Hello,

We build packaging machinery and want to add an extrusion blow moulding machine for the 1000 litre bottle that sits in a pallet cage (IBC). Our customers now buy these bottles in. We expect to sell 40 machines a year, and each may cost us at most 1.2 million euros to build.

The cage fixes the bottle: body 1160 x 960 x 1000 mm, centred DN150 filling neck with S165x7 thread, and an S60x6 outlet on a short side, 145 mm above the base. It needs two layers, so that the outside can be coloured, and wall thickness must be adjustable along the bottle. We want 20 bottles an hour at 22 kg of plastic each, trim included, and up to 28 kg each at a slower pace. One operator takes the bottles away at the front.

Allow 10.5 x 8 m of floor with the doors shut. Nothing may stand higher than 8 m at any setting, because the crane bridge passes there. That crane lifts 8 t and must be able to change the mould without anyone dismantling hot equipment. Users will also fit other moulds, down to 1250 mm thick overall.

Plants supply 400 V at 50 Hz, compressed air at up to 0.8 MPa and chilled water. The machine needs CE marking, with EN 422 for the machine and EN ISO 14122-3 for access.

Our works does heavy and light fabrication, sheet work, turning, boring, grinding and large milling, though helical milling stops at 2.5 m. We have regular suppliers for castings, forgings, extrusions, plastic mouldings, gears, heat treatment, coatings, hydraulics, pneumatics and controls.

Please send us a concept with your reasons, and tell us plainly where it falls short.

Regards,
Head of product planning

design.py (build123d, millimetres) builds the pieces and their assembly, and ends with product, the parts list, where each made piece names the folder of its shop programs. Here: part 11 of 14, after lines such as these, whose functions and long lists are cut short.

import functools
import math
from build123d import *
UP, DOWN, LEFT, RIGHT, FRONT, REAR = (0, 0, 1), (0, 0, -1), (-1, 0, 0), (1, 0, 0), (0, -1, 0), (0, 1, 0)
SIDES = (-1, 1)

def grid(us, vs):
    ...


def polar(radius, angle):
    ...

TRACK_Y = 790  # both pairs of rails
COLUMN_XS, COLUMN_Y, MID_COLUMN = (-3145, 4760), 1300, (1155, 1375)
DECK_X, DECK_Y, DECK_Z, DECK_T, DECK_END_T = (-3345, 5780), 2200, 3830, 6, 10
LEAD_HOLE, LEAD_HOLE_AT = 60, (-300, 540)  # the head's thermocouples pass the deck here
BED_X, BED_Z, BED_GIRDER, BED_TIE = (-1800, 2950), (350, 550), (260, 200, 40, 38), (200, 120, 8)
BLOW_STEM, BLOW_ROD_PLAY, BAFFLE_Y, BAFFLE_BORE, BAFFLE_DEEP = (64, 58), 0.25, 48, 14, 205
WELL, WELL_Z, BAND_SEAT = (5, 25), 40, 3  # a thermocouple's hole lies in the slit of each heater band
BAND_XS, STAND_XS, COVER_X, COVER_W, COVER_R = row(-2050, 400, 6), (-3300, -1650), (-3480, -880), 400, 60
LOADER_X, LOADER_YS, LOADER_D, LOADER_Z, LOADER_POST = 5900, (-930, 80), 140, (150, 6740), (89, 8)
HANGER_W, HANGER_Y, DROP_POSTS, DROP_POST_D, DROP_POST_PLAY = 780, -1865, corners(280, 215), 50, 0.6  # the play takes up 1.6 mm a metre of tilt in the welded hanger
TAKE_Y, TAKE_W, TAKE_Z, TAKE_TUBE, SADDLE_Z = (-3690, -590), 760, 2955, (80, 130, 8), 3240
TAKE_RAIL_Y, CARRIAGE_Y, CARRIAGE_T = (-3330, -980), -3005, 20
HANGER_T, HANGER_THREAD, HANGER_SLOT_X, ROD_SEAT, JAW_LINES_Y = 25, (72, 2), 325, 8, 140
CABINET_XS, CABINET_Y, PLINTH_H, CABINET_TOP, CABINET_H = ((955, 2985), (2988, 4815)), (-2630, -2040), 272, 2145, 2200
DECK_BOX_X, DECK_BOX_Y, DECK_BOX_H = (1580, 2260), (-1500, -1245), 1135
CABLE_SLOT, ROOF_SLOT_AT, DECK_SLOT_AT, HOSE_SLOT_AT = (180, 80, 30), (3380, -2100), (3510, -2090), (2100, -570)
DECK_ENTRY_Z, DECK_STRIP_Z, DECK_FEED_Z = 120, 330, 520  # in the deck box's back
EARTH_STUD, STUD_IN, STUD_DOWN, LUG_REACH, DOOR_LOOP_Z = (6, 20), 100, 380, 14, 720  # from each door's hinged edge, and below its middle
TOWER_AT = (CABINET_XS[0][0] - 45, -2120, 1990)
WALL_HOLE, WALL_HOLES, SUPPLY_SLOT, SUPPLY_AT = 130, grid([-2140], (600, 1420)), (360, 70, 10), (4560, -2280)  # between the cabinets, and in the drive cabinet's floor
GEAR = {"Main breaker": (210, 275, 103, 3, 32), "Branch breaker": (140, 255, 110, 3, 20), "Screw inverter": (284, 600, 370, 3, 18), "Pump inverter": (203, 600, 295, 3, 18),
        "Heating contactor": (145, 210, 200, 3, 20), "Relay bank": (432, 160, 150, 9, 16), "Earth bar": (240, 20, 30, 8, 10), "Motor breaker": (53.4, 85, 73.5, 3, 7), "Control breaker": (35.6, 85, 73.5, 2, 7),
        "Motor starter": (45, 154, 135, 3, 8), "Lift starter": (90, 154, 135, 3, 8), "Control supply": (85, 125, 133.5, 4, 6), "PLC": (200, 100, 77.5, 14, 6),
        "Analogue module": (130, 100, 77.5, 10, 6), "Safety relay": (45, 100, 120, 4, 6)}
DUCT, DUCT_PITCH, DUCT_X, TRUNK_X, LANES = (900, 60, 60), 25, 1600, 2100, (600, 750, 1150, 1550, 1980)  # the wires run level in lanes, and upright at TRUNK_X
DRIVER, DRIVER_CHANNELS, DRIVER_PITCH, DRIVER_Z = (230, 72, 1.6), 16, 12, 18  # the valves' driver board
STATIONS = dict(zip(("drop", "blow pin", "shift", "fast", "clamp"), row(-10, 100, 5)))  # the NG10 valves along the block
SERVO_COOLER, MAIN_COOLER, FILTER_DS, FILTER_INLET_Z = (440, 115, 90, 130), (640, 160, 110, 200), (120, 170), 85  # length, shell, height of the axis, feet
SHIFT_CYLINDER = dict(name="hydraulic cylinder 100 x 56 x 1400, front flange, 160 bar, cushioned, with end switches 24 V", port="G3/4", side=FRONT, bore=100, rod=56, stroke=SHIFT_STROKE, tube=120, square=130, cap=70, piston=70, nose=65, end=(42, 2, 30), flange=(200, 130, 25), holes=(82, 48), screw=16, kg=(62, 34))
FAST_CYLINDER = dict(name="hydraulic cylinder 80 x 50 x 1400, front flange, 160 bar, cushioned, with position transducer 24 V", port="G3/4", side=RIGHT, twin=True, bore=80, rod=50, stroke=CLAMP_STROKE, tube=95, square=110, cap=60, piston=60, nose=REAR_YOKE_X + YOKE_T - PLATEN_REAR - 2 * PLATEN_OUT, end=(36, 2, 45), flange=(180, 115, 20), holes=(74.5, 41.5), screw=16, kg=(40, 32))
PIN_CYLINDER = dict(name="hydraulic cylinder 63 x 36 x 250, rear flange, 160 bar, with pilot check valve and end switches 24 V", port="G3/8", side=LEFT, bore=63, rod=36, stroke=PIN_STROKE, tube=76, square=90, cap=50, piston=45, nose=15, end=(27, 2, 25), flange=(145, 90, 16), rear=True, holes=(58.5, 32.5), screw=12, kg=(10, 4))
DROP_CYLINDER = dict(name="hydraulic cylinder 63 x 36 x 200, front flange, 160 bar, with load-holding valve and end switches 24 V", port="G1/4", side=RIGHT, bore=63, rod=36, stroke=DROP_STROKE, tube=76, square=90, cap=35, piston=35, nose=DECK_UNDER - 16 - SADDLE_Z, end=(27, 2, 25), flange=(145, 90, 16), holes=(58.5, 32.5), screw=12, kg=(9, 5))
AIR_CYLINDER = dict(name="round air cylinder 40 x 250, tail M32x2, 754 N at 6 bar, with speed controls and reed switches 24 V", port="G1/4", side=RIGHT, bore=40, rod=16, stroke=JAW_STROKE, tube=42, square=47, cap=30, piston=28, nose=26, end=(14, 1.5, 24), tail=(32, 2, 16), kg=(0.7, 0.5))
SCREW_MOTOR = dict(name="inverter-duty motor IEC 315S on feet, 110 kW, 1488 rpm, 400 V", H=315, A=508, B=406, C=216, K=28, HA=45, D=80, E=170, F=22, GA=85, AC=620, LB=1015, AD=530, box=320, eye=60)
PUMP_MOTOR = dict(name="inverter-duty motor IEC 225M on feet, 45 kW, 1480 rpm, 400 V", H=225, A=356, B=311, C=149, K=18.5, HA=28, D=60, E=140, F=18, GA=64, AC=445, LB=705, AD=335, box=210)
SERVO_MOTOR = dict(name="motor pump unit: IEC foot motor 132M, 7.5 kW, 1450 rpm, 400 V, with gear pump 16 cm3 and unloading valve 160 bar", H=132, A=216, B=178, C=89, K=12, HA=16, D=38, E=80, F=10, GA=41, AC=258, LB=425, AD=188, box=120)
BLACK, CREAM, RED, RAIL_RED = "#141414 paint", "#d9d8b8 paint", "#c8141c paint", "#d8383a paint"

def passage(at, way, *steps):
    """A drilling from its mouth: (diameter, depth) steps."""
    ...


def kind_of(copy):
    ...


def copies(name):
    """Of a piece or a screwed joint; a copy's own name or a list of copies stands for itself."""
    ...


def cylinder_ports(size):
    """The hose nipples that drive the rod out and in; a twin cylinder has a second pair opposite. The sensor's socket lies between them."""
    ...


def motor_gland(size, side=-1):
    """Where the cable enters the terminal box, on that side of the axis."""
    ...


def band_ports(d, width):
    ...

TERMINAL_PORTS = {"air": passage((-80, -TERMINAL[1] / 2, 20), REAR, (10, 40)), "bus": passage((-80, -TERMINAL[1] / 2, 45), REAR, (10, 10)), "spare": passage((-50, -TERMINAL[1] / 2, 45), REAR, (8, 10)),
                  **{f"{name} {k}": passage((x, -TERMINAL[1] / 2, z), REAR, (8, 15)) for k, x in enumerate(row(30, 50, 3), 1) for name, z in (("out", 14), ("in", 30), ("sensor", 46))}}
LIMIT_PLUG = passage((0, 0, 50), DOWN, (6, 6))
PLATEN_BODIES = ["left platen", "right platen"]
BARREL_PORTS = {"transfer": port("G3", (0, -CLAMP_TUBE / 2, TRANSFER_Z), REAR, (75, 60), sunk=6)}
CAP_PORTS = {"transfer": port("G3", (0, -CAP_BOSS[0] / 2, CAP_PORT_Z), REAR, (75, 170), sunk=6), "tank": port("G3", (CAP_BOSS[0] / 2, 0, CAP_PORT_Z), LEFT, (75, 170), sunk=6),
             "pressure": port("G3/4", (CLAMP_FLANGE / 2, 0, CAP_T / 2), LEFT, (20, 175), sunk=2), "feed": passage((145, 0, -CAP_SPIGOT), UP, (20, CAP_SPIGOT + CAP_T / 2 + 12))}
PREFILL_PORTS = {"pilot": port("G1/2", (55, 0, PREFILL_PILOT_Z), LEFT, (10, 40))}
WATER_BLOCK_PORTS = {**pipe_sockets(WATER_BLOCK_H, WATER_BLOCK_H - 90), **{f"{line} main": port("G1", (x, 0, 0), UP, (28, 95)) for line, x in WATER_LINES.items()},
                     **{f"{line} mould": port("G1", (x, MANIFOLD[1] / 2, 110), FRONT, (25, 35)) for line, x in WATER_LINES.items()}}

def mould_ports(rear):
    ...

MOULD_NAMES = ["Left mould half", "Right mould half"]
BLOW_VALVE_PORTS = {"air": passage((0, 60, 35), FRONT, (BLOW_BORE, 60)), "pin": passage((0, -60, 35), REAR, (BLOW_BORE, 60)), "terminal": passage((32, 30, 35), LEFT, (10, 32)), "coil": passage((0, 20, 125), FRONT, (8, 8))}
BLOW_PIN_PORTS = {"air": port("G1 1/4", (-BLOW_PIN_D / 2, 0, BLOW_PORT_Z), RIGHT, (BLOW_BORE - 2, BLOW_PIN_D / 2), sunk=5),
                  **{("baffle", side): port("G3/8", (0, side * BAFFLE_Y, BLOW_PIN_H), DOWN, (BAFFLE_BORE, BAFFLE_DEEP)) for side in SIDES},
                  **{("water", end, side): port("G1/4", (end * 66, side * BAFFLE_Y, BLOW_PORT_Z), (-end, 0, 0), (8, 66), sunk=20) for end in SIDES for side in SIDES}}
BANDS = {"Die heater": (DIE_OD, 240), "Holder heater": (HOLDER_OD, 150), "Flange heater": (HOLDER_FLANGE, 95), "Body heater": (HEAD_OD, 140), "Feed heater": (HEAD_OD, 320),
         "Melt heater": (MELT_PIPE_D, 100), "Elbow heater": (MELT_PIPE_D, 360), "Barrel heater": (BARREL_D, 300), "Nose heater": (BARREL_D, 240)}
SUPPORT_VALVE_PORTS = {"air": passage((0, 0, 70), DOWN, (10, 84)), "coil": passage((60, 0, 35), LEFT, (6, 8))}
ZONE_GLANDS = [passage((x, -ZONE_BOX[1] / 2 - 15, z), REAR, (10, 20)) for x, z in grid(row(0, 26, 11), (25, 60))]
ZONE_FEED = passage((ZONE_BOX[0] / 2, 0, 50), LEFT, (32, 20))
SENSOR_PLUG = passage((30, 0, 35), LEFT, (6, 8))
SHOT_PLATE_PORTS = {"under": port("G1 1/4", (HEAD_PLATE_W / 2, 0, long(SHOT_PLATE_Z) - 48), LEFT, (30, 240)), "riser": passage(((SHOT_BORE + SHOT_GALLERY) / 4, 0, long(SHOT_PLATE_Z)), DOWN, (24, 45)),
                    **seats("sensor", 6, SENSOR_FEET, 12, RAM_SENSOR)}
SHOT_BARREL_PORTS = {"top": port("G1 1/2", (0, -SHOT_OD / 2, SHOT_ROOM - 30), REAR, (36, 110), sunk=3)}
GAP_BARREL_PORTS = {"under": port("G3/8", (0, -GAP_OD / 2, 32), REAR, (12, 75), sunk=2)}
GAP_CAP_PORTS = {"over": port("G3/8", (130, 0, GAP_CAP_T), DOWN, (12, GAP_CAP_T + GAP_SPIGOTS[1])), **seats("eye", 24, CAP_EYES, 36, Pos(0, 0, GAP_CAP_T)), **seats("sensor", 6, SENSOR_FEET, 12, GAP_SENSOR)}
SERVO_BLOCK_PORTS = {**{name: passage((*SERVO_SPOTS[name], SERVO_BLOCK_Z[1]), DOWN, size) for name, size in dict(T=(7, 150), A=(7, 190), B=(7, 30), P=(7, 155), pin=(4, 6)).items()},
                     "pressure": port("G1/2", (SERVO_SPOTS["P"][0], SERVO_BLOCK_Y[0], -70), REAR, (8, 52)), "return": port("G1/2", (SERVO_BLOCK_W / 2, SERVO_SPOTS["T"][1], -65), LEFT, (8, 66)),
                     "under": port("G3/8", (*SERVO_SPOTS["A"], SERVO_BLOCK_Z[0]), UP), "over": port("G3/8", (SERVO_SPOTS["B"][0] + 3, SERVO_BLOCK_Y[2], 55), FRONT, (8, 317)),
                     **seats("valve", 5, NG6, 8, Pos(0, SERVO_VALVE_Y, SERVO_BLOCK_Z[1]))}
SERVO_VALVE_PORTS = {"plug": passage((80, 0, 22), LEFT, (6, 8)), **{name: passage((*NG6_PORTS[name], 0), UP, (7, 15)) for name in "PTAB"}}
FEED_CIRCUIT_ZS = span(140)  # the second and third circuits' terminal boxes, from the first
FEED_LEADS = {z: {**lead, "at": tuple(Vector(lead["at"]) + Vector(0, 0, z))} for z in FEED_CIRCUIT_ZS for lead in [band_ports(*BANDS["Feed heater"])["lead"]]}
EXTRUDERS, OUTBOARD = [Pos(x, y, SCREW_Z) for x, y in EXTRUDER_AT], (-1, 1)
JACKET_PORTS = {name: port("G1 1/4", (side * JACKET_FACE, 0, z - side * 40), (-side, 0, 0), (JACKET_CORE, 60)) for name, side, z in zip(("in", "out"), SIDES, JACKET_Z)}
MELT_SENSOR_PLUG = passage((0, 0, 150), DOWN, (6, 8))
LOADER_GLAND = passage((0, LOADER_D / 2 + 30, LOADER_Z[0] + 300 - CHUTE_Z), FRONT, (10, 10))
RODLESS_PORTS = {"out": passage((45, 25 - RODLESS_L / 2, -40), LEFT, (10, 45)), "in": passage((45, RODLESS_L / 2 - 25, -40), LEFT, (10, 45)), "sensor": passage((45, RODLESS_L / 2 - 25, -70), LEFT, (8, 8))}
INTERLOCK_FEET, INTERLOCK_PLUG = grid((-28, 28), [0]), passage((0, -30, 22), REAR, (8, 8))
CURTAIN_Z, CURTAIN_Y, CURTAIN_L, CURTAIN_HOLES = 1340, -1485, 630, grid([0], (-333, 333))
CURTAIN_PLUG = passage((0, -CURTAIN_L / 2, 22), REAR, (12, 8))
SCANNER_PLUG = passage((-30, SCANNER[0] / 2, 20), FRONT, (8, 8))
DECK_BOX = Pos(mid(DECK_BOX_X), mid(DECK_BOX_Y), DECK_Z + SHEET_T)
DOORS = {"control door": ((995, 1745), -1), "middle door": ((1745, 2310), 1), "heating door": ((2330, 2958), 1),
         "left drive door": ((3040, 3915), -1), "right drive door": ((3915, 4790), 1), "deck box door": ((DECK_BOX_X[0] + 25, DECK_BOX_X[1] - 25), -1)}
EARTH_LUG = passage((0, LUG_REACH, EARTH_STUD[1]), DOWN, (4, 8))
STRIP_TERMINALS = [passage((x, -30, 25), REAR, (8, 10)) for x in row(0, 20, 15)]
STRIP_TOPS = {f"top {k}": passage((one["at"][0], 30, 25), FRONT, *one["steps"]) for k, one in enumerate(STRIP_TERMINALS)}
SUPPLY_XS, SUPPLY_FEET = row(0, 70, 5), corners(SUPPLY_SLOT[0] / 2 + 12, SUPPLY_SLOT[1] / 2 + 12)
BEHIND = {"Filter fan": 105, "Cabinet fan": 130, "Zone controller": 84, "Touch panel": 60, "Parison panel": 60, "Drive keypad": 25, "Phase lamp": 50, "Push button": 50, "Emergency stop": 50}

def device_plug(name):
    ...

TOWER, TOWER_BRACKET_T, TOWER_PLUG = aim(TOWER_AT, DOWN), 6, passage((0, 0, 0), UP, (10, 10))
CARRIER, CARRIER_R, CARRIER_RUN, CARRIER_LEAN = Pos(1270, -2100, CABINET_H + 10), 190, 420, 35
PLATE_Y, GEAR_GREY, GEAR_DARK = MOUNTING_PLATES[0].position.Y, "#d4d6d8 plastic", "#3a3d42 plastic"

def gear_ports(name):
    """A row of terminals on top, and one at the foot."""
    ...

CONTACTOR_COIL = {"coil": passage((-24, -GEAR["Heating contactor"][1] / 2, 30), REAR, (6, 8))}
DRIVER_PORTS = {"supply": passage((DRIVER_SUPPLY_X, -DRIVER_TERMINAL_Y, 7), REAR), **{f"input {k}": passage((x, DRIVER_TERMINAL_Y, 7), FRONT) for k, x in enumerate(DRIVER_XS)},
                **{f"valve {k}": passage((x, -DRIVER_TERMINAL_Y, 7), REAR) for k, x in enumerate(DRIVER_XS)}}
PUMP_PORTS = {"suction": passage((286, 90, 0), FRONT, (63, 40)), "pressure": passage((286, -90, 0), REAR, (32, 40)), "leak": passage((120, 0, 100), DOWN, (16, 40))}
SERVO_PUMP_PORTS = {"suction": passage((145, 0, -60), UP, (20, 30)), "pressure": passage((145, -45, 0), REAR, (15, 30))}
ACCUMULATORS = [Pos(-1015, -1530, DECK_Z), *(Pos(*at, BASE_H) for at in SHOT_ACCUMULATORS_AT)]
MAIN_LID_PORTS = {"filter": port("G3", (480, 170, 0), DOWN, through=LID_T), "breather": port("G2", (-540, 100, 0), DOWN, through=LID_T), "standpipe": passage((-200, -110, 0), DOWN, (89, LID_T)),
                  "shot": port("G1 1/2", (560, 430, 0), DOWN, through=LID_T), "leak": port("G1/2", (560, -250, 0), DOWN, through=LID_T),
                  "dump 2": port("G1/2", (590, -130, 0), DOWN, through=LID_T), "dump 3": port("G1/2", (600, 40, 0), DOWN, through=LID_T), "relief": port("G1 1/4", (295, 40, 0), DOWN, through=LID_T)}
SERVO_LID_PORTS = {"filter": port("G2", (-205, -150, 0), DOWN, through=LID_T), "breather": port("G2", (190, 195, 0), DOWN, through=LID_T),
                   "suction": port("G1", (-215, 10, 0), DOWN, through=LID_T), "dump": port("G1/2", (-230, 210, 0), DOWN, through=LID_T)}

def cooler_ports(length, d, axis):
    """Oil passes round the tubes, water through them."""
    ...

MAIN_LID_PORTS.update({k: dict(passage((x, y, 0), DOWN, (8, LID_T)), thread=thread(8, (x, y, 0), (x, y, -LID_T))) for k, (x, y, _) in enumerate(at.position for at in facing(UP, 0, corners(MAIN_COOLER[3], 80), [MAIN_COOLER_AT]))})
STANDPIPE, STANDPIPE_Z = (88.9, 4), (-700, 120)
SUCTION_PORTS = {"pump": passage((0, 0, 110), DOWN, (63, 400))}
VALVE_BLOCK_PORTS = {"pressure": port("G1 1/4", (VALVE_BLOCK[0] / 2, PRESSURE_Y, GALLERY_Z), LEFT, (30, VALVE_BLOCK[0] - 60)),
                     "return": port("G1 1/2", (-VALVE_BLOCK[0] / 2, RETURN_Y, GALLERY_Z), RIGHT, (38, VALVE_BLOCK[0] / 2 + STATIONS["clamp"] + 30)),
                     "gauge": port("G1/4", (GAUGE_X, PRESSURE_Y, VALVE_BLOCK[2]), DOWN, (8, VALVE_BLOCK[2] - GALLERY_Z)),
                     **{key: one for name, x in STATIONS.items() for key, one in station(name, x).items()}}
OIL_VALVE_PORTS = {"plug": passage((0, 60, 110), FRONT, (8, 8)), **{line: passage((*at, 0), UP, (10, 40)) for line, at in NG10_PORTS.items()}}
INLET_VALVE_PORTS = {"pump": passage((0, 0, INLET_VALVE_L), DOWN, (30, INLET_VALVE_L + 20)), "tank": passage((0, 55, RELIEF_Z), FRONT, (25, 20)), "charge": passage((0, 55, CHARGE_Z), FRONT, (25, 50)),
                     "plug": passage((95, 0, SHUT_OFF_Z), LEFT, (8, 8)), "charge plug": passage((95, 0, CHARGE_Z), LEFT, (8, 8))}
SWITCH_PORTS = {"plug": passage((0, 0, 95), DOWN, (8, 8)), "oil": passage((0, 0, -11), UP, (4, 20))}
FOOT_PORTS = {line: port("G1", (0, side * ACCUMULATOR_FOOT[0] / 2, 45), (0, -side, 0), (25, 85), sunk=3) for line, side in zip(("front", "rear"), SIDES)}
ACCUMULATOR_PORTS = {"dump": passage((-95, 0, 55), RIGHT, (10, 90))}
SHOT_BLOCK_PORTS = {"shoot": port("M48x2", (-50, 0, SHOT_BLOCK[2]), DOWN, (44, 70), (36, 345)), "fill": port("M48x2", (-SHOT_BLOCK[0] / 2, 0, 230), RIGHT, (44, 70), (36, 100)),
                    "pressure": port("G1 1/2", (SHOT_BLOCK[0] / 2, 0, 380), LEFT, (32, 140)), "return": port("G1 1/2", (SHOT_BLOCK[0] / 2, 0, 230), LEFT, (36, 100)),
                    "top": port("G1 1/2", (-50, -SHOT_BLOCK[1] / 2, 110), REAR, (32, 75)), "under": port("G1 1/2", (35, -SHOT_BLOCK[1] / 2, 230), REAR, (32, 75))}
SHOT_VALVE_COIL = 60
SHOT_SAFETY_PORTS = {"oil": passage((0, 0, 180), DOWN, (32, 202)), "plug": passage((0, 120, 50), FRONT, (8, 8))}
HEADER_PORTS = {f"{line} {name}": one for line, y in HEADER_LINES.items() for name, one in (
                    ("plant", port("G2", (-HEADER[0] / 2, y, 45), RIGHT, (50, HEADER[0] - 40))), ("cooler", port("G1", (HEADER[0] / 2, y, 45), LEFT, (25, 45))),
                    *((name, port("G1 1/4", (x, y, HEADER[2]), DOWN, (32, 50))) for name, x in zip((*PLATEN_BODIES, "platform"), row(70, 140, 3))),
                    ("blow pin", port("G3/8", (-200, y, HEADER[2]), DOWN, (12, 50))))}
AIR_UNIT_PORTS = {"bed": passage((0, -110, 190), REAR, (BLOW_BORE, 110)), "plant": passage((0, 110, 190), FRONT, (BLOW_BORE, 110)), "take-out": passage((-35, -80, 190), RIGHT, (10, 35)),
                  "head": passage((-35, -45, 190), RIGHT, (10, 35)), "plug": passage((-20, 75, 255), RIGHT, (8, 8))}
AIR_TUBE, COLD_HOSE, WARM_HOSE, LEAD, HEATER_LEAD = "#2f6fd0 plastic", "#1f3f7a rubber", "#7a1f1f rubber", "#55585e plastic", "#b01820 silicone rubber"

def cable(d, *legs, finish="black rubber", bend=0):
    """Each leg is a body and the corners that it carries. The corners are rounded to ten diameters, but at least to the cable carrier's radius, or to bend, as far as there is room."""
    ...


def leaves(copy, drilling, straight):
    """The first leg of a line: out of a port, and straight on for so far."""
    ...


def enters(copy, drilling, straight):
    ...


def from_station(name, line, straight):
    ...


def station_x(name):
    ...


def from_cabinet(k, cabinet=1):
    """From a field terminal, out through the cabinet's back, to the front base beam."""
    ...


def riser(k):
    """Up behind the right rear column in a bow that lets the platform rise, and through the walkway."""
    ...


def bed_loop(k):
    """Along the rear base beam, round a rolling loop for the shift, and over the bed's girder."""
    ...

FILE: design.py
def carrier(k):
    """Up the control cabinet's back corner, through the cable carrier and on to the take-out's hanger."""
    (x, y, z), turn = CARRIER.position + Vector(0, 18 * (k - 1.5), 25), (90 + CARRIER_LEAN) / 2
    bend = [(x + u, y, z + CARRIER_R + v) for u, v in (polar(CARRIER_R / math.cos(math.radians(turn / 2)), a * turn - 90) for a in (0.5, 1.5))]
    on = polar(CARRIER_RUN + 250, 90 + CARRIER_LEAN)
    return (("frame", (1500, -1800 - 20 * k, 350), (x - 380, y + 200, 350), (x - 380, y + 200, z), (x - 380, y, z), *bend, (bend[1][0] + on[0], y, bend[1][2] + on[1])),
            ("platform", (850, y + 150, 2900), (600, y + 235, 3300)))


def shot_hose(side, line, start, *bends):
    x, y = HOSE_SLOT_AT[0] + 180 + side * 40, HOSE_SLOT_AT[1]
    return cable(52, start, ("platform", *bends, (900, y, 5090 + side * 35), (1400, y, 4860 + side * 35), (1950, y, 4600 + side * 45), (x, y, DECK_Z + 30), (x, 150, DECK_Z + 30),
                             (x, 1150 + side * 30, DECK_Z + 30), (300, 1150 + side * 30, DECK_Z + 30)), enters("Shot valve block-1", SHOT_BLOCK_PORTS[line], 500), bend=3000)


SHIFT_PORTS, FAST_PORTS, PIN_PORTS, DROP_PORTS, AIR_PORTS = map(cylinder_ports, (SHIFT_CYLINDER, FAST_CYLINDER, PIN_CYLINDER, DROP_CYLINDER, AIR_CYLINDER))
MAIN_COOLER_PORTS, SERVO_COOLER_PORTS, STROKES = cooler_ports(*MAIN_COOLER[:3]), cooler_ports(*SERVO_COOLER[:3]), (("A", "out"), ("B", "in"))
OIL_LINES = [
    # Tank, pump, safety valve, valve block, cooler, filter
    cable(76, leaves("Suction valve-1", SUCTION_PORTS["pump"], 170), enters("Pump-1", PUMP_PORTS["suction"], 130)),
    cable(46, leaves("Pump-1", PUMP_PORTS["pressure"], 330), ("frame", (4480, -1000, 1190), (4550, 1008, 1190)), enters("Safety valve-1", INLET_VALVE_PORTS["pump"], 10)),
    cable(35, leaves("Safety valve-1", INLET_VALVE_PORTS["tank"], 200), enters("Main tank lid-1", MAIN_LID_PORTS["relief"], 295), finish="zinc steel"),
    cable(54, leaves("Valve block-1", VALVE_BLOCK_PORTS["return"], 250), ("frame", (2990, 640, 1260)), enters("Main oil cooler-1", MAIN_COOLER_PORTS["oil 1"], 200)),
    cable(54, leaves("Main oil cooler-1", MAIN_COOLER_PORTS["oil 2"], 160), enters("Return filter-1", passage((0, FILTER_DS[1] / 2, FILTER_INLET_Z), FRONT), 160)),
    cable(22, leaves("Pump-1", PUMP_PORTS["leak"], 300), ("frame", (4410, 120, 1000), (4410, 120, 1330)), enters("Main tank lid-1", MAIN_LID_PORTS["leak"], 180)),
    # Clamp: fast cylinders, full pressure, the prefill valve's pilot, its tank hose and the transfer pipe
    cable(28, from_station("fast", "A", 110), ("frame", (station_x("fast"), 810, 1750), (3100, 900, 2000)), enters("Fast cylinder-2", FAST_PORTS["out twin"], 450)),
    cable(28, from_station("fast", "B", 160), ("frame", (station_x("fast"), 760, 1750), (2900, 1050, 1750), (2900, 1050, 1150)), ("left platen", (2800, 480, 1150)),
          enters("Fast cylinder-2", FAST_PORTS["in twin"], 250)),  # it hangs in a loop that pays out for the shift
    *(cable(28, leaves("Fast cylinder-2", FAST_PORTS[way], 380), enters("Fast cylinder-1", FAST_PORTS[f"{way} twin"], 380)) for _, way in STROKES),
    cable(28, from_station("clamp", "A", 110), ("frame", (station_x("clamp"), 810, 1600), (3400, 1050, 2250)), ("left platen", (4300, 1050, 2250)), enters("Clamp end cap-1", CAP_PORTS["pressure"], 650)),
    cable(16, from_station("clamp", "B", 160), ("frame", (station_x("clamp"), 760, 1650), (3400, 1000, 2300)), ("left platen", (4600, 1000, 2300)), enters("Prefill valve-1", PREFILL_PORTS["pilot"], 900)),
    cable(100, leaves("Prefill standpipe-1", passage((0, 0, STANDPIPE_Z[1]), DOWN), 700), ("frame", (3800, 900, 2500)), ("left platen", (4500, 900, 2600)),
          enters("Clamp end cap-1", CAP_PORTS["tank"], 600)),  # SAE 100R4 of half bend radius, in a tall bow so that its ends can pass each other
    cable(89, leaves("Clamp barrel-1", BARREL_PORTS["transfer"], 330), enters("Clamp end cap-1", CAP_PORTS["transfer"], 340), finish=RED),
    # Shift, blow pin and drop
    *(cable(22, from_station("shift", line, 110 + 50 * k), ("frame", (3540 + 220 * k, 660, 1420), (3540 + 220 * k, 130, 1420), (3540 + 220 * k, 130, 900)), enters("Shift cylinder-1", SHIFT_PORTS[way], 300)) for k, (line, way) in enumerate(STROKES[::-1])),
    *(cable(16, from_station("blow pin", line, 100), ("frame", (3130 - 30 * k, 830, 1290 - 36 * k), (3130 - 30 * k, 830, 330)), *bed_loop(k + 1), ("bed", (-130 + 30 * k, 200, 590 + 60 * k)), enters("Pin cylinder-1", PIN_PORTS[way], 70)) for k, (line, way) in enumerate(STROKES)),
    *(cable(16, from_station("drop", line, 200), ("frame", (3130 - 30 * k, 715, 1330 - 36 * k), (3130 - 30 * k, 715, 350), (3130 - 30 * k, -1800 - 20 * k, 350)), *carrier(k),
            ("platform", (HANGER_SLOT_X, HANGER_Y - 50 + 25 * k, 3380), (HANGER_SLOT_X, HANGER_Y - 50 + 25 * k, 3795 - 130 * k), *[(130, HANGER_Y, 3665)][:k]), enters("Drop cylinder-1", DROP_PORTS[way], 50), finish=finish)
      for k, ((line, way), finish) in enumerate(zip(STROKES, ("#c8201c rubber", "black rubber")))),
    # Shot: two accumulators, the valve block on the platform, the head's cylinder and the way back
    cable(35, leaves("Safety valve-1", INLET_VALVE_PORTS["charge"], 280), ("frame", (4680, 1008, 1525), (4680, 1008, 300), (4680, -1090, 300)), enters("Accumulator block-2", FOOT_PORTS["front"], 60), finish="zinc steel"),
    cable(38, leaves("Accumulator block-2", FOOT_PORTS["rear"], 50), enters("Accumulator block-3", FOOT_PORTS["front"], 50), finish="zinc steel"),
    *(cable(14, leaves(f"Shot accumulator-{k - 1}", ACCUMULATOR_PORTS["dump"], 185 - 20 * k), ("frame", (4530 + 20 * k, ACCUMULATORS[k - 1].position.Y, 1330), (4530 + 20 * k, 380 + 110 * k, 1330)), enters("Main tank lid-1", MAIN_LID_PORTS[f"dump {k}"], 180)) for k in (2, 3)),
    cable(52, leaves("Accumulator block-3", FOOT_PORTS["rear"], 600), ("frame", (4989, 900, 340), (4989, 1620, 340)), *riser(5), ("platform", (900, 1960, DECK_Z + 30)), enters("Shot safety valve-1", SHOT_SAFETY_PORTS["oil"], 400)),
    cable(52, leaves("Main tank lid-1", MAIN_LID_PORTS["shot"], 300), ("frame", (4500, 1340, 1450), (4500, 1340, 310), (4500, 1440, 310), (4500, 1720, 310)), *riser(4), ("platform", (900, 1900, DECK_Z + 30)), enters("Shot valve block-1", SHOT_BLOCK_PORTS["return"], 400)),
    shot_hose(1, "top", leaves("Shot barrel-1", SHOT_BARREL_PORTS["top"], 190), (280, -570, 5930), (500, -570, 5530)),
    shot_hose(-1, "under", leaves("Shot plate-1", SHOT_PLATE_PORTS["under"], 200)),
    # Wall thickness: tank, pump, accumulator, servo valve, cooler, filter
    cable(28, leaves("Servo pump unit-1", SERVO_PUMP_PORTS["suction"], 580), finish="zinc steel"),
    cable(32, leaves("Servo pump unit-1", SERVO_PUMP_PORTS["pressure"], 300), ("platform", (-900, -1280, 4100)), enters("Accumulator block-1", FOOT_PORTS["rear"], 160)),
    cable(14, leaves("Accumulator-1", ACCUMULATOR_PORTS["dump"], 70), ("platform", (-1100, -1350, 4000), (-920, -1350, 4100), (-900, -1360, 4520)), enters("Servo tank lid-1", SERVO_LID_PORTS["dump"], 95)),
    cable(36, leaves("Accumulator block-1", FOOT_PORTS["front"], 150), ("platform", (-1250, -1770, 3860), (-1250, -1180, 3860), (-520, -1330, 3860), (-520, -1350, 4500), (-490, -1430, 4950), (-160, -1000, 5600), (60, -660, 6230)),
          enters("Servo valve block-1", SERVO_BLOCK_PORTS["pressure"], 70), bend=3000),
    cable(26, leaves("Servo valve block-1", SERVO_BLOCK_PORTS["return"], 60), ("platform", (120, -640, 6200), (-40, -1000, 5450), (-290, -1450, 4950)), enters("Servo oil cooler-1", SERVO_COOLER_PORTS["oil 2"], 200), bend=3000),
    cable(26, leaves("Servo oil cooler-1", SERVO_COOLER_PORTS["oil 1"], 155), enters("Servo filter-1", passage((0, FILTER_DS[0] / 2, FILTER_INLET_Z), FRONT), 100)),
    cable(16, leaves("Servo valve block-1", SERVO_BLOCK_PORTS["under"], 120), enters("Gap barrel-1", GAP_BARREL_PORTS["under"], 70), finish=RED),
    cable(16, leaves("Servo valve block-1", SERVO_BLOCK_PORTS["over"], 60), enters("Gap cap-1", GAP_CAP_PORTS["over"], 55), finish=RED),
]


def water_lines(k, line):
    """From the header to both platens and their mould halves, to the blow pin and the main oil cooler, and through both feed housings and the servo oil cooler in turn."""
    def header(name, straight):
        return leaves("Service header-1", HEADER_PORTS[f"{line} {name}"], straight)

    x, z = 2550 - 40 * k, DECK_Z + 20
    to_platform = header("platform", 250), ("frame", (500, 1125 + 36 * k, 380), (1600, 1125 + 36 * k, 380), (2200, 1420 + 36 * k, 300), (4100, 1420 + 36 * k, 300)), *riser(k), ("platform", (x, 1660 + 60 * k, z))
    to_cooler = ("platform", (x, -1700 + 40 * k, z), (700, -1700 + 40 * k, z), (300, -2000 + 750 * k, z), (-235, -2000 + 750 * k, z)), enters("Servo oil cooler-1", SERVO_COOLER_PORTS[line], 100)
    lines = [(24, header("cooler", 300), ("frame", (500, 1130 + 30 * k, 335), (2800, 1130 + 30 * k, 335), (3060, 1000, 800 + 30 * k), (3060, 130, 800 + 30 * k), (3100 + 1050 * k, 130, 830), (3100 + 1050 * k, 130, 1260)),
              enters("Main oil cooler-1", MAIN_COOLER_PORTS[line], 160))]
    y = SIDES[k] * BAFFLE_Y
    lines += [(14, header("blow pin", 120), ("frame", (-1250, 1197 + 18 * k, 400)), bed_loop(4 + k)[1], ("bed", (-190, 330 + 20 * k, 620)), ("blow table", (-190, y, 760), (-190, y, 900)),
               enters("Blow pin-1", BLOW_PIN_PORTS["water", -1, SIDES[k]], 124))]
    if k:
        lines += [(32, *to_platform, *to_cooler), (12, leaves("Blow pin-1", BLOW_PIN_PORTS["water", 1, -1], 70), enters("Blow pin-1", BLOW_PIN_PORTS["water", 1, 1], 70))]
    else:
        lines += [(32, *to_platform, ("platform", (x, -250, z), (3000, -250, 4010), (3950, -250, 4010)), enters("Feed housing-2", JACKET_PORTS["in"], 115)),
                  (32, leaves("Feed housing-2", JACKET_PORTS["out"], 130), ("platform", (3700, -470, 4600), (3500, -500, 4010)), enters("Feed housing-1", JACKET_PORTS["in"], 115)),
                  (32, leaves("Feed housing-1", JACKET_PORTS["out"], 130), ("platform", (3200, -500, 4600), (3100, -470, z), (x, -470, z)), *to_cooler)]
    # The left hose has slack for the shift, the right one for the clamp's opening
    bows = [("frame", (-1700, 1120 + 50 * k, 1150)), ("left platen", (-300, 1050 + 50 * k, 1500))], [("right platen", (1050 + 90 * k, 1000 + 50 * k, 850))]
    for n, (body, side, bow) in enumerate(zip(PLATEN_BODIES, SIDES, bows), 1):
        lines += [(38, header(body, 500), *bow, enters(f"Water block-{n}", WATER_BLOCK_PORTS[f"{line} main"], 550)),
                  (32, leaves(f"Water block-{n}", WATER_BLOCK_PORTS[f"{line} mould"], 150 + 40 * k), enters(f"{MOULD_NAMES[n - 1]}-1", mould_ports(side)[line], 370 + 40 * k))]
    return [cable(*one, finish=(COLD_HOSE, WARM_HOSE)[k]) for one in lines]


def air_cylinder_lines(island, valve, cylinder, ports, *way):
    """Two tubes and the reed switches' lead, side by side."""
    return [cable(6 if name == "sensor" else 8, leaves(f"Air valve terminal-{island}", TERMINAL_PORTS[f"{name} {valve}"], 60 - 12 * k),
                  *((body, *(Vector(p) + Vector(apart) * (k - 1) for p in points)) for body, apart, *points in way), enters(cylinder, ports[name], 25), finish=LEAD if name == "sensor" else AIR_TUBE)
            for k, name in enumerate(("out", "in", "sensor"))]


def to_saddle(k):
    return ("take-out", *((HANGER_SLOT_X, HANGER_Y + 14 * (k - 2.5), SADDLE_Z + z) for z in (170, 0, -110)))


SPREADER_BOWS = [(("bed", (10, 10, 10), (170, 0, 700), (170, 0, 850), (130, 150, 850)), 130), (("bed", (10, 0, 10), (250, -280, 680)), -280)]  # slack for the blow table's rise
AIR_LINES = [
    cable(42, leaves("Air service unit-1", AIR_UNIT_PORTS["bed"], 250), ("frame", (1440, 1600, 400), (1440, 1540, 303), (1440, 1060, 303), (-1450, 1060, 303)),
          ("bed", (-1450, 1060, 730), (-200, 1060, 730), (-200, TRACK_Y - 60, BED_Z[1] + 90), (-240, 620, BED_Z[1] + 35)), enters("Blow valve-1", BLOW_VALVE_PORTS["air"], 80), finish=AIR_TUBE),
    cable(42, leaves("Blow valve-1", BLOW_VALVE_PORTS["pin"], 700), ("blow table", (-220, -200, 760), (-220, 0, 860)), enters("Blow pin-1", BLOW_PIN_PORTS["air"], 145), finish=AIR_TUBE),
    cable(10, leaves("Blow valve-1", BLOW_VALVE_PORTS["terminal"], 60), ("bed", (-150, 420, 640)), enters("Air valve terminal-1", TERMINAL_PORTS["air"], 100), finish=AIR_TUBE),
    *(line for n, (side, (on_bed, y)) in enumerate(zip(SIDES, SPREADER_BOWS), 1) for line in air_cylinder_lines(
        1, n, f"Air cylinder-{n}", AIR_PORTS, on_bed, ("blow table", (0, 10, 0), (side * 153, y, 780), (side * 153, -side * 90, 950), (side * 153, -side * 90, 1130)))),
    cable(10, leaves("Air service unit-1", AIR_UNIT_PORTS["take-out"], 60), ("frame", (1700, 1610, 312), (1700, 1180, 312), (3075, 1180, 312), (3075, -1840, 330)), *carrier(2), to_saddle(2), enters("Air valve terminal-2", TERMINAL_PORTS["air"], 100), finish=AIR_TUBE),
    cable(10, leaves("Air service unit-1", AIR_UNIT_PORTS["head"], 90), ("frame", (2200, 1540, 290), (4060, 1540, 290), (4300, 1600, 330)), *riser(2),
          ("platform", (1000, 1600, DECK_Z + 10), (400, 700, DECK_Z + 10), (400, 700, 4300), (100, 560, 6250)), enters("Support air valve-1", SUPPORT_VALVE_PORTS["air"], 330), finish=AIR_TUBE),
    *air_cylinder_lines(2, 3, "Reach cylinder-1", RODLESS_PORTS, ("take-out", (10, 0, 0), (-60, -1800, 3090), (100, -1900, 3060))),
    *(line for n, side in enumerate(SIDES, 1) for line in air_cylinder_lines(2, n, f"Air cylinder-{n + 2}", AIR_PORTS, ("take-out", (9, 0, 0), (0, -1800, 3110), (100 + 15 * side, -2050, 3060), (100 + 15 * side, -2400, 3000)),
                                                                             ("carriage", (9, 0, 0), (100 + 15 * side, CARRIAGE_Y - 415, 3000), *((220 + 15 * side, CARRIAGE_Y + y, z) for y, z in ((-415, 3000), (side * JAW_LINES_Y, 3000), (side * JAW_LINES_Y, 2900), (side * JAW_LINES_Y, 2858)))))),
]


def screw_cable(n, *on_deck):
    """From the inverter's foot, up through the cabinet's roof and the walkway."""
    (x0, y0), (x1, y1), apart = ROOF_SLOT_AT, DECK_SLOT_AT, SIDES[n - 1] * 42
    start = leaves(f"Screw inverter-{n}", gear_ports("Screw inverter")["foot 2"], 270 + 80 * n)
    return cable(56, start, ("frame", (x0 + apart, start[2].Y - 70 * (n - 1), start[2].Z), (x0 + apart, start[2].Y, 1900), (x0 + apart, y0, CABINET_TOP - 20), (x0 + apart, y0, CABINET_H + 150)),
                 ("platform", (x1 + apart, y1, 3250), (x1 + apart, y1, DECK_Z + 130), *on_deck), enters(f"Screw motor-{n}", motor_gland(SCREW_MOTOR, -SIDES[n - 1]), 200))


def lead(k, *legs):
    return cable(8, from_cabinet(k), *legs, finish=LEAD)


def to_tank(k):
    return "frame", (3140 - 9 * k, -1000, 320), (3140 - 9 * k, 1230, 320), (3140 - 9 * k, 1230, 1410)


def from_deck_box(k):
    body, tip, _ = leaves("Field terminals-3", STRIP_TERMINALS[k], 1)
    z = DECK_BOX.position.Z + DECK_ENTRY_Z
    return body, tip, (tip.X, tip.Y, z), (tip.X, DECK_BOX_Y[1] + 60, z), (tip.X, DECK_BOX_Y[1] + 230, DECK_Z + 18)


def zone_lead(heater, kind, straight, *legs):
    """A heater's lead, or the thermocouple in the slit of its band."""
    body, tip, bend = leaves(heater, band_ports(*BANDS[kind_of(heater)])[kind], straight)
    return cable(10, (body, tip, bend), *legs, finish=HEATER_LEAD) if kind == "lead" else cable(4, (body, tip, (tip + bend) / 2, bend), *legs, finish="stainless")


def barrel_leads(n, k):
    """Under the cover and over the stands to the extruder's box."""
    def to_box(side, x, z):
        y, lane = side * (135 + 10 * k), 12 * k
        return "platform", *(EXTRUDERS[n].position + Vector(p) for p in ((x, y, z), (x, y, lane), (STAND_XS[0] - 60, y, lane), (STAND_XS[0] - 60, y, -170)))

    heater, box = f"Barrel heater-{n * len(BAND_XS) + k + 1}", f"Zone box-{n + 1}"
    return [zone_lead(heater, "lead", 25, to_box(-1, BAND_XS[k], 172), enters(box, ZONE_GLANDS[k], 60)),
            zone_lead(heater, "thermocouple", 75, to_box(1, BAND_XS[k] + BANDS["Barrel heater"][1] / 2 - WELL_Z, -150), enters(box, ZONE_GLANDS[-1 - k], 60))]


def to_head_box(k, *bends):
    return ("platform", *bends), enters("Zone box-3", ZONE_GLANDS[k], 120)


LOWER_BANDS = ["Die heater-1", "Holder heater-1", "Flange heater-1", "Body heater-1", "Body heater-2", "Body heater-3"]
HEAD_LEADS = [
    *(zone_lead(heater, "lead", 30, ("platform", *[(400, -330, 2950), (0, -490, 3050)][k:k + 1], *[(20, -510, 3330 + 10 * k)][:k], (500, -540, 3330 + 10 * k),
                                     *((HOSE_SLOT_AT[0] + 12 * (2 - k), HOSE_SLOT_AT[1], z) for z in (3400 + 10 * k, DECK_Z, DECK_Z + 100))), ("platform", *from_deck_box(6 + k)[:0:-1])) for k, heater in enumerate(LOWER_BANDS)),
    *(zone_lead(heater, "thermocouple", 80, *to_head_box(16 + k, *[(-330, 330, 2950)][k:], *((LEAD_HOLE_AT[0] + 7 * (k - 2.5), LEAD_HOLE_AT[1], z) for z in (3000 + 140 * k, 4200)))) for k, heater in enumerate(LOWER_BANDS)),
    zone_lead("Feed heater-1", "lead", 40, *to_head_box(15, (-500, 500, 4200))),
    *(cable(10, leaves("Feed heater-1", FEED_LEADS[z], 40), *to_head_box(k, (-500, 500, 4200 + z / 2)), finish=HEATER_LEAD) for k, z in enumerate(FEED_CIRCUIT_ZS, 13)),
    zone_lead("Feed heater-1", "thermocouple", 100, *to_head_box(0, (530, -400, 4110), (530, 500, 4110))),
    *(zone_lead(f"Melt heater-{n + 1}", kind, 90, *to_head_box(1 + 2 * n + k, *[(560, -560, z)][n:], (560, 560, z))) for n in (0, 1) for k, (kind, z) in enumerate((("lead", 4510), ("thermocouple", 4100)))),
    *(zone_lead("Elbow heater-1", kind, 110, *to_head_box(11 + k, (580, -580, z), (580, 580, z))) for k, (kind, z) in enumerate((("lead", 4530), ("thermocouple", 4085)))),
    *(zone_lead(f"Nose heater-{n + 1}", kind, straight, ("platform", *(at.position + Vector(x, y, z) for z in zs)), enters(f"Zone box-{n + 1}", ZONE_GLANDS[gland], 60))
      for n, at in enumerate(EXTRUDERS) for kind, straight, x, y, zs, gland in (("lead", 25, -3440, -150, (172, -170), 6), ("thermocouple", 75, -3380, 50, (-170,), -7))),
    *(cable(6, leaves(f"Melt sensor-{n + 1}", MELT_SENSOR_PLUG, 60), *to_head_box(5 + n, *[(640, -640, 3950)][n:], (640, 560, 3950)), finish=LEAD) for n in (0, 1)),
    cable(6, leaves("Ram sensor-1", SENSOR_PLUG, 30), *to_head_box(7, (425, 280, 5275), (240, 620, 5275), (240, 620, 4430)), finish=LEAD),
    cable(6, leaves("Gap sensor-1", SENSOR_PLUG, 50), *to_head_box(8, (-100, 480, 6450), (-20, 620, 5300), (-20, 620, 4430)), finish=LEAD),
    cable(6, leaves("Support air valve-1", SUPPORT_VALVE_PORTS["coil"], 40), *to_head_box(9, (100, 400, 6445), (0, 620, 5300), (0, 620, 4430)), finish=LEAD),
    cable(6, leaves("Servo valve-1", SERVO_VALVE_PORTS["plug"], 40), *to_head_box(10, (190, -280, 6425), (160, 480, 6440), (20, 620, 5300), (20, 620, 4430)), finish=LEAD),
    # One conduit from each box to the deck box
    cable(32, from_deck_box(3), ("platform", (1300, -690, DECK_Z + 18), (760, -690, 3930)), enters("Zone box-1", ZONE_FEED, 110)),
    cable(32, from_deck_box(4), ("platform", (1400, 280, DECK_Z + 18)), enters("Zone box-2", ZONE_FEED, 130)),
    cable(32, from_deck_box(5), ("platform", (1500, 680, DECK_Z + 18), (-400, 680, DECK_Z + 18), (-400, 640, 4300)), enters("Zone box-3", ZONE_FEED, 250)),
    *(one for n, k in grid(range(len(EXTRUDERS)), range(len(BAND_XS))) for one in barrel_leads(n, k)),
    *(cable(10, from_deck_box(12 + n), ("platform", (2000, -460 - 12 * n, DECK_Z + 6), (DECK_X[1] - 300, -460 - 12 * n, DECK_Z + 6), (DECK_X[1] - 300, y + 160, DECK_Z + 6), (DECK_X[1] - 100, y + 160, DECK_Z + 110), (LOADER_X, y + 140, DECK_Z + 110),
                                        (LOADER_X + 40, y + 70, 3400), (LOADER_X + 40, y + 70, 650)), enters(f"Loader-{n + 1}", LOADER_GLAND, 60)) for n, y in enumerate(LOADER_YS)),
]


LEADS = [
    screw_cable(1, (3250, -2000, 3930), (2900, -1960, 3860), (2450, -1960, 3860), (2450, -1198, 3860), (2700, -1198, 4030), (3300, -1198, 4030)),
    screw_cable(2, (3750, -1980, 3930), (4600, -1950, 3860), (5150, -600, 3860), (5200, 1150, 3860), (3050, 1150, 3860), (3050, 250, 3860), (3050, 260, 4720)),
    cable(28, from_cabinet(7, 2), ("frame", (3770, -1150, 330), (3770, -1000, 770)), enters("Pump motor-1", motor_gland(PUMP_MOTOR), 50)),

    *(lead(k, to_tank(k), enters(f"Oil valve-{k + 1}", OIL_VALVE_PORTS["plug"], 170)) for k in range(len(STATIONS))),
    lead(5, to_tank(5), ("frame", (4205, 1230, 1410)), enters("Safety valve-1", INLET_VALVE_PORTS["charge plug"], 127)),
    lead(6, to_tank(6), ("frame", (4085, 1230, 1410)), enters("Safety valve-1", INLET_VALVE_PORTS["plug"], 127)),
    lead(7, to_tank(7), ("frame", (3980, 1230, 1500)), enters("Pressure sensor-1", SWITCH_PORTS["plug"], 105)),
    lead(8, to_tank(8), ("frame", (3200, 950, 2100)), enters("Fast cylinder-2", FAST_PORTS["sensor"], 200)),
    lead(9, ("frame", (3250, -200, 330), (4500, -200, 620)), enters("Shift cylinder-1", SHIFT_PORTS["sensor"], 90)),
    lead(10, ("frame", (3060, -1000, 300), (3060, 1179, 293)), *bed_loop(3), ("bed", (100, 480, 595)), enters("Air valve terminal-1", TERMINAL_PORTS["bus"], 100)),
    lead(11, ("frame", (3085, -1000, 290), (3085, 1182, 325), (2100, 1182, 345), (2100, 1625, 345)), enters("Air service unit-1", AIR_UNIT_PORTS["plug"], 90)),
    cable(8, from_cabinet(12)[:-1], ("frame", (2570, -1860, 320)), *carrier(3), to_saddle(3), enters("Air valve terminal-2", TERMINAL_PORTS["bus"], 100), finish=LEAD),
    cable(6, leaves("Air valve terminal-1", TERMINAL_PORTS["sensor 3"], 40), ("bed", (150, 120, 625), (-90, 120, 630)), enters("Pin cylinder-1", PIN_PORTS["sensor"], 30), finish=LEAD),
    cable(6, leaves("Air valve terminal-1", TERMINAL_PORTS["spare"], 60), ("bed", (0, 500, 690)), enters("Blow valve-1", BLOW_VALVE_PORTS["coil"], 80), finish=LEAD),
    cable(6, leaves("Air valve terminal-2", TERMINAL_PORTS["spare"], 100), ("take-out", (-HANGER_SLOT_X, HANGER_Y, SADDLE_Z - 130), (-HANGER_SLOT_X, HANGER_Y, SADDLE_Z + 60)),
          ("platform", (-HANGER_SLOT_X, HANGER_Y + 20, 3760), (120, HANGER_Y + 110, 3760)), enters("Drop cylinder-1", DROP_PORTS["sensor"], 60), finish=LEAD),
    *(cable(6, from_cabinet(13 + k, 2)[:-1], ("frame", (4990 + 8 * k, -1700, 320), (4990 + 8 * k, -1440, 400), (4990 + 8 * k, -1440, 2950), *[(4990, -1580, 2990), (4830, -1580, 3020)][2 * k:]),
            enters(f"Lift limit switch-{k + 1}", LIMIT_PLUG, 30), finish=LEAD) for k in (0, 1)),
    cable(6, from_cabinet(12)[:-1], ("frame", (2570, -1980, 320), (TOWER_AT[0], -1980, 320), (TOWER_AT[0], -1980, TOWER_AT[2] + 90)), enters("Light tower-1", TOWER_PLUG, 90)),
    cable(12, leaves("Light curtain-2", CURTAIN_PLUG, 60), ("frame", (900, CURTAIN_Y, 850), (900, -1300, 760), (940, -1170, 740), (1000, -1170, 320), (2560, -1170, 320)), ("frame", *from_cabinet(13)[:0:-1])),
    lead(14, ("frame", (2580, -1095, 290), (-1400, -1095, 290), (-1690, -1095, 340), (-1690, CURTAIN_Y, 340)), enters("Light curtain-1", CURTAIN_PLUG, 60)),
    lead(14, ("frame", (2580, -1104, 300), (-1600, -1104, 300)), enters("Safety scanner-1", SCANNER_PLUG, 120)),
    *(lead(14, ("frame", (2580, -1085 + 9 * k, 290), (-3300, -1085 + 9 * k, 290), (-3300, -1085 + 9 * k, 2230)), enters(switch, INTERLOCK_PLUG, 35 + 9 * k)) for k, switch in enumerate(("Door interlock-2", "Door interlock-1"))),
    lead(14, ("frame", (3150, -1050, 290), (3150, 1300, 290), (2960, 1405, 340), (2960, 1405, 2310)), enters("Door interlock-3", INTERLOCK_PLUG, 35)),
    cable(22, ("frame", (COLUMN_XS[1], 250, 3020), (COLUMN_XS[1], -60, 3020), (COLUMN_XS[1], -160, 2685), (4720, -600, 2685),
               (4620, -900, 2790), (4500, -1190, 2790), (4500, -1190, 320)), ("frame", *from_cabinet(12, 2)[:0:-1])),
    cable(16, from_deck_box(0), ("platform", (1100, -1200, DECK_Z + 10), (-300, -1200, DECK_Z + 10), (-400, -1330, 4690)), enters("Servo pump unit-1", motor_gland(SERVO_MOTOR), 250)),
    *(cable(8, from_deck_box(k), ("platform", (1450, 1500 + 12 * k, DECK_Z + 10), (-560, 1500 + 12 * k, DECK_Z + 10)), enters(f"Shot valve-{k}", passage((0, 0, 70 + SHOT_VALVE_COIL), DOWN), 80), finish=LEAD) for k in (1, 2)),
    cable(8, from_deck_box(14), ("platform", (1450, 1540, DECK_Z + 10), (-140, 1540, DECK_Z + 10), (-140, 1660, DECK_Z + 560)), enters("Shot safety valve-1", SHOT_SAFETY_PORTS["plug"], 60), finish=LEAD),
]


PHASES, EARTH_WIRE, CONTROL_WIRE = ("#6b3d1e plastic", "#1b1b1f plastic", "#8a8d92 plastic"), "#8fb320 plastic", "#1f3f9a plastic"
TERMINALS = {**{name: gear_ports(name) for name in GEAR}, **{name: device_plug(name) for name in BEHIND}, "Earth stud": {"lug": EARTH_LUG}, "Field terminals": STRIP_TOPS, "Valve driver": DRIVER_PORTS}
TERMINALS["Heating contactor"].update(CONTACTOR_COIL)


def terminal(end):
    """The copy and the port of "piece or copy: terminal"."""
    name, which = end.split(": ")
    copy = copies(name)[0]
    return copy, TERMINALS[kind_of(copy)][which]


def to_lane(end, y, d):
    """The legs from a terminal to the nearest lane: through a duct's slot, or from a door round a slack loop beside its hinges."""
    copy, drilling = terminal(end)
    body, tip, bend = leaves(copy, drilling, 22)
    if kind_of(copy) in GEAR and 2 * d < drilling["steps"][0][0]:  # a thin wire goes to the bottom of a wide terminal
        tip = leaves(copy, drilling, -drilling["steps"][0][1])[2]
    if body in DOORS:
        xs, side = DOORS[body]
        x, behind = xs[side > 0] - side * 45, CABINET_Y[0] + 118 + (PLATE_Y - y) / 2
        start = [bend]
        if body == "right drive door" and kind_of(copy) == "Earth stud":  # down before the side wall's fan, and back under it
            start = [Vector(bend.X, CABINET_Y[0] + 58, z) for z in (bend.Z, DOOR_LOOP_Z + 45)]
        return [(body, tip, *start, (bend.X, behind, start[-1].Z), (x, behind, start[-1].Z), (x, behind, DOOR_LOOP_Z)), ("frame", (x, behind + 90, 400), (x, y - 120, LANES[0]), (x, y, LANES[0]))]
    way, x = math.copysign(1, bend.Z - tip.Z), DUCT_PITCH * round(tip.X / DUCT_PITCH)
    lane = LANES[0] if tip.X > CABINET_XS[1][0] else min((z for z in LANES if way * (z - tip.Z) > 0), key=lambda z: abs(z - tip.Z))
    return [(body, tip, bend, (x, y, lane - way * 54), (x, y, lane))]


def panel_wire(k, d, finish, start, end):
    """Thin wires lie in the ducts, one before the other; thick ones are tied in front of them."""
    y = PLATE_Y - (14 + 4 * (k % 10) if d <= 8 else 74 + 14 * (k % 3))
    out, back = to_lane(start, y, d), to_lane(end, y, d)
    lanes = [legs[-1][-1][2] for legs in (out, back)]
    return cable(d, *out, ("frame", *((TRUNK_X, y, z) for z in lanes if lanes[0] != lanes[1])), *((body, *points[::-1]) for body, *points in back[::-1]), finish=finish, bend=max(3 * d, 18))


INVERTERS, STARTERS, FANS = copies(("Screw inverter", "Pump inverter")), copies(("Motor starter", "Lift starter")), copies("Filter fan")
# The drive cabinet's field terminals: 0 to 2 heaters, 3 motors on the deck, 4 signals, 5 thermocouples, 7 pump, 9 neutral, 10 fans, 11 earth, 12 lift, 13 and 14 its limits
MAINS_WIRES = [
    *((16, f"Heating contactor: top {k}", f"Relay bank-{k}: top 8") for k in (1, 2, 3)), *((16, f"Relay bank-{k}: foot 8", f"Field terminals-2: top {k - 1}") for k in (1, 2, 3)),
    *((7, f"Heating contactor: foot {k}", f"Motor breaker: top {k}") for k in (1, 2, 3)), *((4, f"Motor breaker: foot {k}", f"{starter}: top {k}") for starter in STARTERS for k in (1, 2, 3)),
    *((8, f"{starter}: foot 2", f"Field terminals-2: top {k}") for starter, k in zip(STARTERS, (3, 3, 3, 12))), (16, "Pump inverter: foot 2", "Field terminals-2: top 7"),
    (4, "Motor breaker: foot 1", "Control breaker: top 1"), (4, "Field terminals-2: top 9", "Control breaker: top 2"), *((4, f"Control breaker: foot {k}", f"Control supply: foot {k}") for k in (1, 2)),
    *((5, "Control breaker: foot 1", end) for end in ("Field terminals-2: top 10", "Zone controller-1: plug", *(f"{fan}: plug" for fan in FANS[:3]))), *((5, "Field terminals-2: top 10", f"{fan}: plug") for fan in FANS[3:]),
    *((5, f"Motor breaker: foot {k}", f"Phase lamp-{k}: plug") for k in (1, 2, 3)),
]
CONTROL_WIRES = [
    # 24 V; the valves get theirs through the safety relay
    *((3, f"Control supply: top {k}", f"{unit}: top {k}") for unit in ("PLC", "Analogue module", "Safety relay") for k in (1, 2)), (5, "Safety relay: foot 1", "Valve driver: supply"),
    # Stop buttons, light curtain, scanner and door switches; safe torque off, and the starters' coils
    *((5, start, "Safety relay: top 3") for start in ("Emergency stop: plug", "Field terminals-2: top 4")), *((5, f"Field terminals-1: top {k}", "Safety relay: top 4") for k in (13, 14)),
    *((5, "Safety relay: foot 2", f"{drive}: foot 1") for drive in INVERTERS), (3, "Safety relay: foot 3", "PLC: foot 8"), *((3, f"PLC: foot {k}", f"{starter}: foot 3") for k, starter in enumerate(STARTERS, 4)),
    # Valves and sensors
    *((2, f"PLC: foot {k // 3 + 9}", f"Valve driver: input {k}") for k in range(DRIVER_CHANNELS)),
    *((4, f"Valve driver: valve {k}", f"Field terminals-1: top {k // 2}") for k in range(13)), *((4, f"Valve driver: valve {k}", "Field terminals-2: top 4") for k in (13, 14, 15)),
    *((5, f"Field terminals-{strip}: top {k}", f"Analogue module: foot {n}") for n, (strip, k) in enumerate(((1, 7), (1, 8), (2, 4)), 1)),
    *((3, f"Analogue module: top {k + 3}", f"Field terminals-1: top {k}") for k in range(len(STATIONS))), *((3, f"Analogue module: top {k}", "Field terminals-2: top 4") for k in (8, 9)),
    *((4, "Safety relay: foot 4", end) for end in ("Field terminals-1: top 6", "Field terminals-2: top 4")),
    *((5, f"Field terminals-{strip}: top {k}", f"PLC: top {n}") for n, (strip, k) in enumerate(((1, 9), (1, 11), (2, 13), (2, 14)), 11)),
    # Bus and operator's devices
    *((6, "PLC: foot 1", f"Field terminals-1: top {k}") for k in (10, 12)), *((6, "PLC: foot 2", f"{drive}: foot 1") for drive in INVERTERS), *((6, "PLC: foot 3", f"{panel}: plug") for panel in ("Touch panel", "Parison panel")),
    (6, "Parison panel: plug", "Field terminals-2: top 4"), *((5, f"Drive keypad-{k}: plug", f"Screw inverter-{k}: foot 1") for k in (1, 2)),
    *((4, f"Push button-{k}: plug", f"PLC: top {k + 2}") for k in (1, 2, 3)), (6, "Field terminals-1: top 12", "PLC: top 6"), (4, "PLC: top 7", "Heating contactor: coil"),
    # Each zone's controller reads its thermocouple and switches its relay; their 230 V is looped from one to the next, and only the first lead is drawn
    *((3, f"{meter}: plug", end) for k, meter in enumerate(copies("Zone controller")[:-1]) for end in (f"Relay bank-{k // 8 + 1}: foot {k % 8 + 1}", "Field terminals-2: top 5")),
    # The last controller fires the ninth relay of each bank: one circuit of the feed heater on each phase
    *((3, f"{copies('Zone controller')[-1]}: plug", end) for end in (*(f"{bank}: top 9" for bank in copies("Relay bank")), "Field terminals-2: top 5")),
    *((6, f"{bank}: foot 9", f"Field terminals-2: top {k}") for k, bank in enumerate(copies("Relay bank"))),
]
EARTH_WIRES = [(8, "Earth bar-1: top 8", "Earth bar-2: top 1"), (4, "Earth bar-1: top 7", "Control supply: foot 4"), *((8, f"Earth bar-2: top {k}", f"{drive}: foot 3") for k, drive in enumerate(INVERTERS, 6)),
               *((4, f"Earth bar-{1 + (k > 3)}: top {k}", f"Earth stud-{k}: lug") for k in range(1, len(DOORS))), (8, "Earth bar-2: top 2", "Field terminals-2: top 11")]


def supply_core(k, finish, *on):
    """From the floor's trench through the gland plate."""
    x, y = SUPPLY_AT[0] + SUPPLY_XS[k], SUPPLY_AT[1]
    return cable(30 if finish in PHASES else 20, ("frame", (x, y, 0), (x, y, PLINTH_H + 110)), *on, finish=finish, bend=0 if finish in PHASES else 60)


def deck_feed(k, arrives):
    """From the drive cabinet round the base's right end, up the riser and over the deck to the deck box."""
    apart, behind = Vector(k % 2 - 0.5, k // 2 - 1, (k % 2 + k // 2) % 3) * 21, DECK_BOX_Y[1] + 55
    (_, foot, *climb), (_, *top) = riser(3)
    start, (body, over, end) = from_cabinet(k, 2)[:-1], enters("Field terminals-3", STRIP_TOPS[f"top {arrives}"], DECK_FEED_Z - DECK_STRIP_Z - 30)
    floor = [(4600, -1800, 12), (5120, -1800, 12), (5120, foot[1], 12), (*foot[:2], 12), foot, *climb]
    deck = [*top, (2620, top[-1][1], DECK_Z + 12), (2620, behind, DECK_Z + 12), (2200, behind, DECK_Z + 200)]
    return cable(20, start, ("frame", (start[1].X, -1900, start[-1][2]), *(Vector(p) + apart for p in floor)), (body, *(Vector(p) + apart for p in deck), (end.X, behind, over.Z - 280), (end.X, behind, over.Z), over, end))
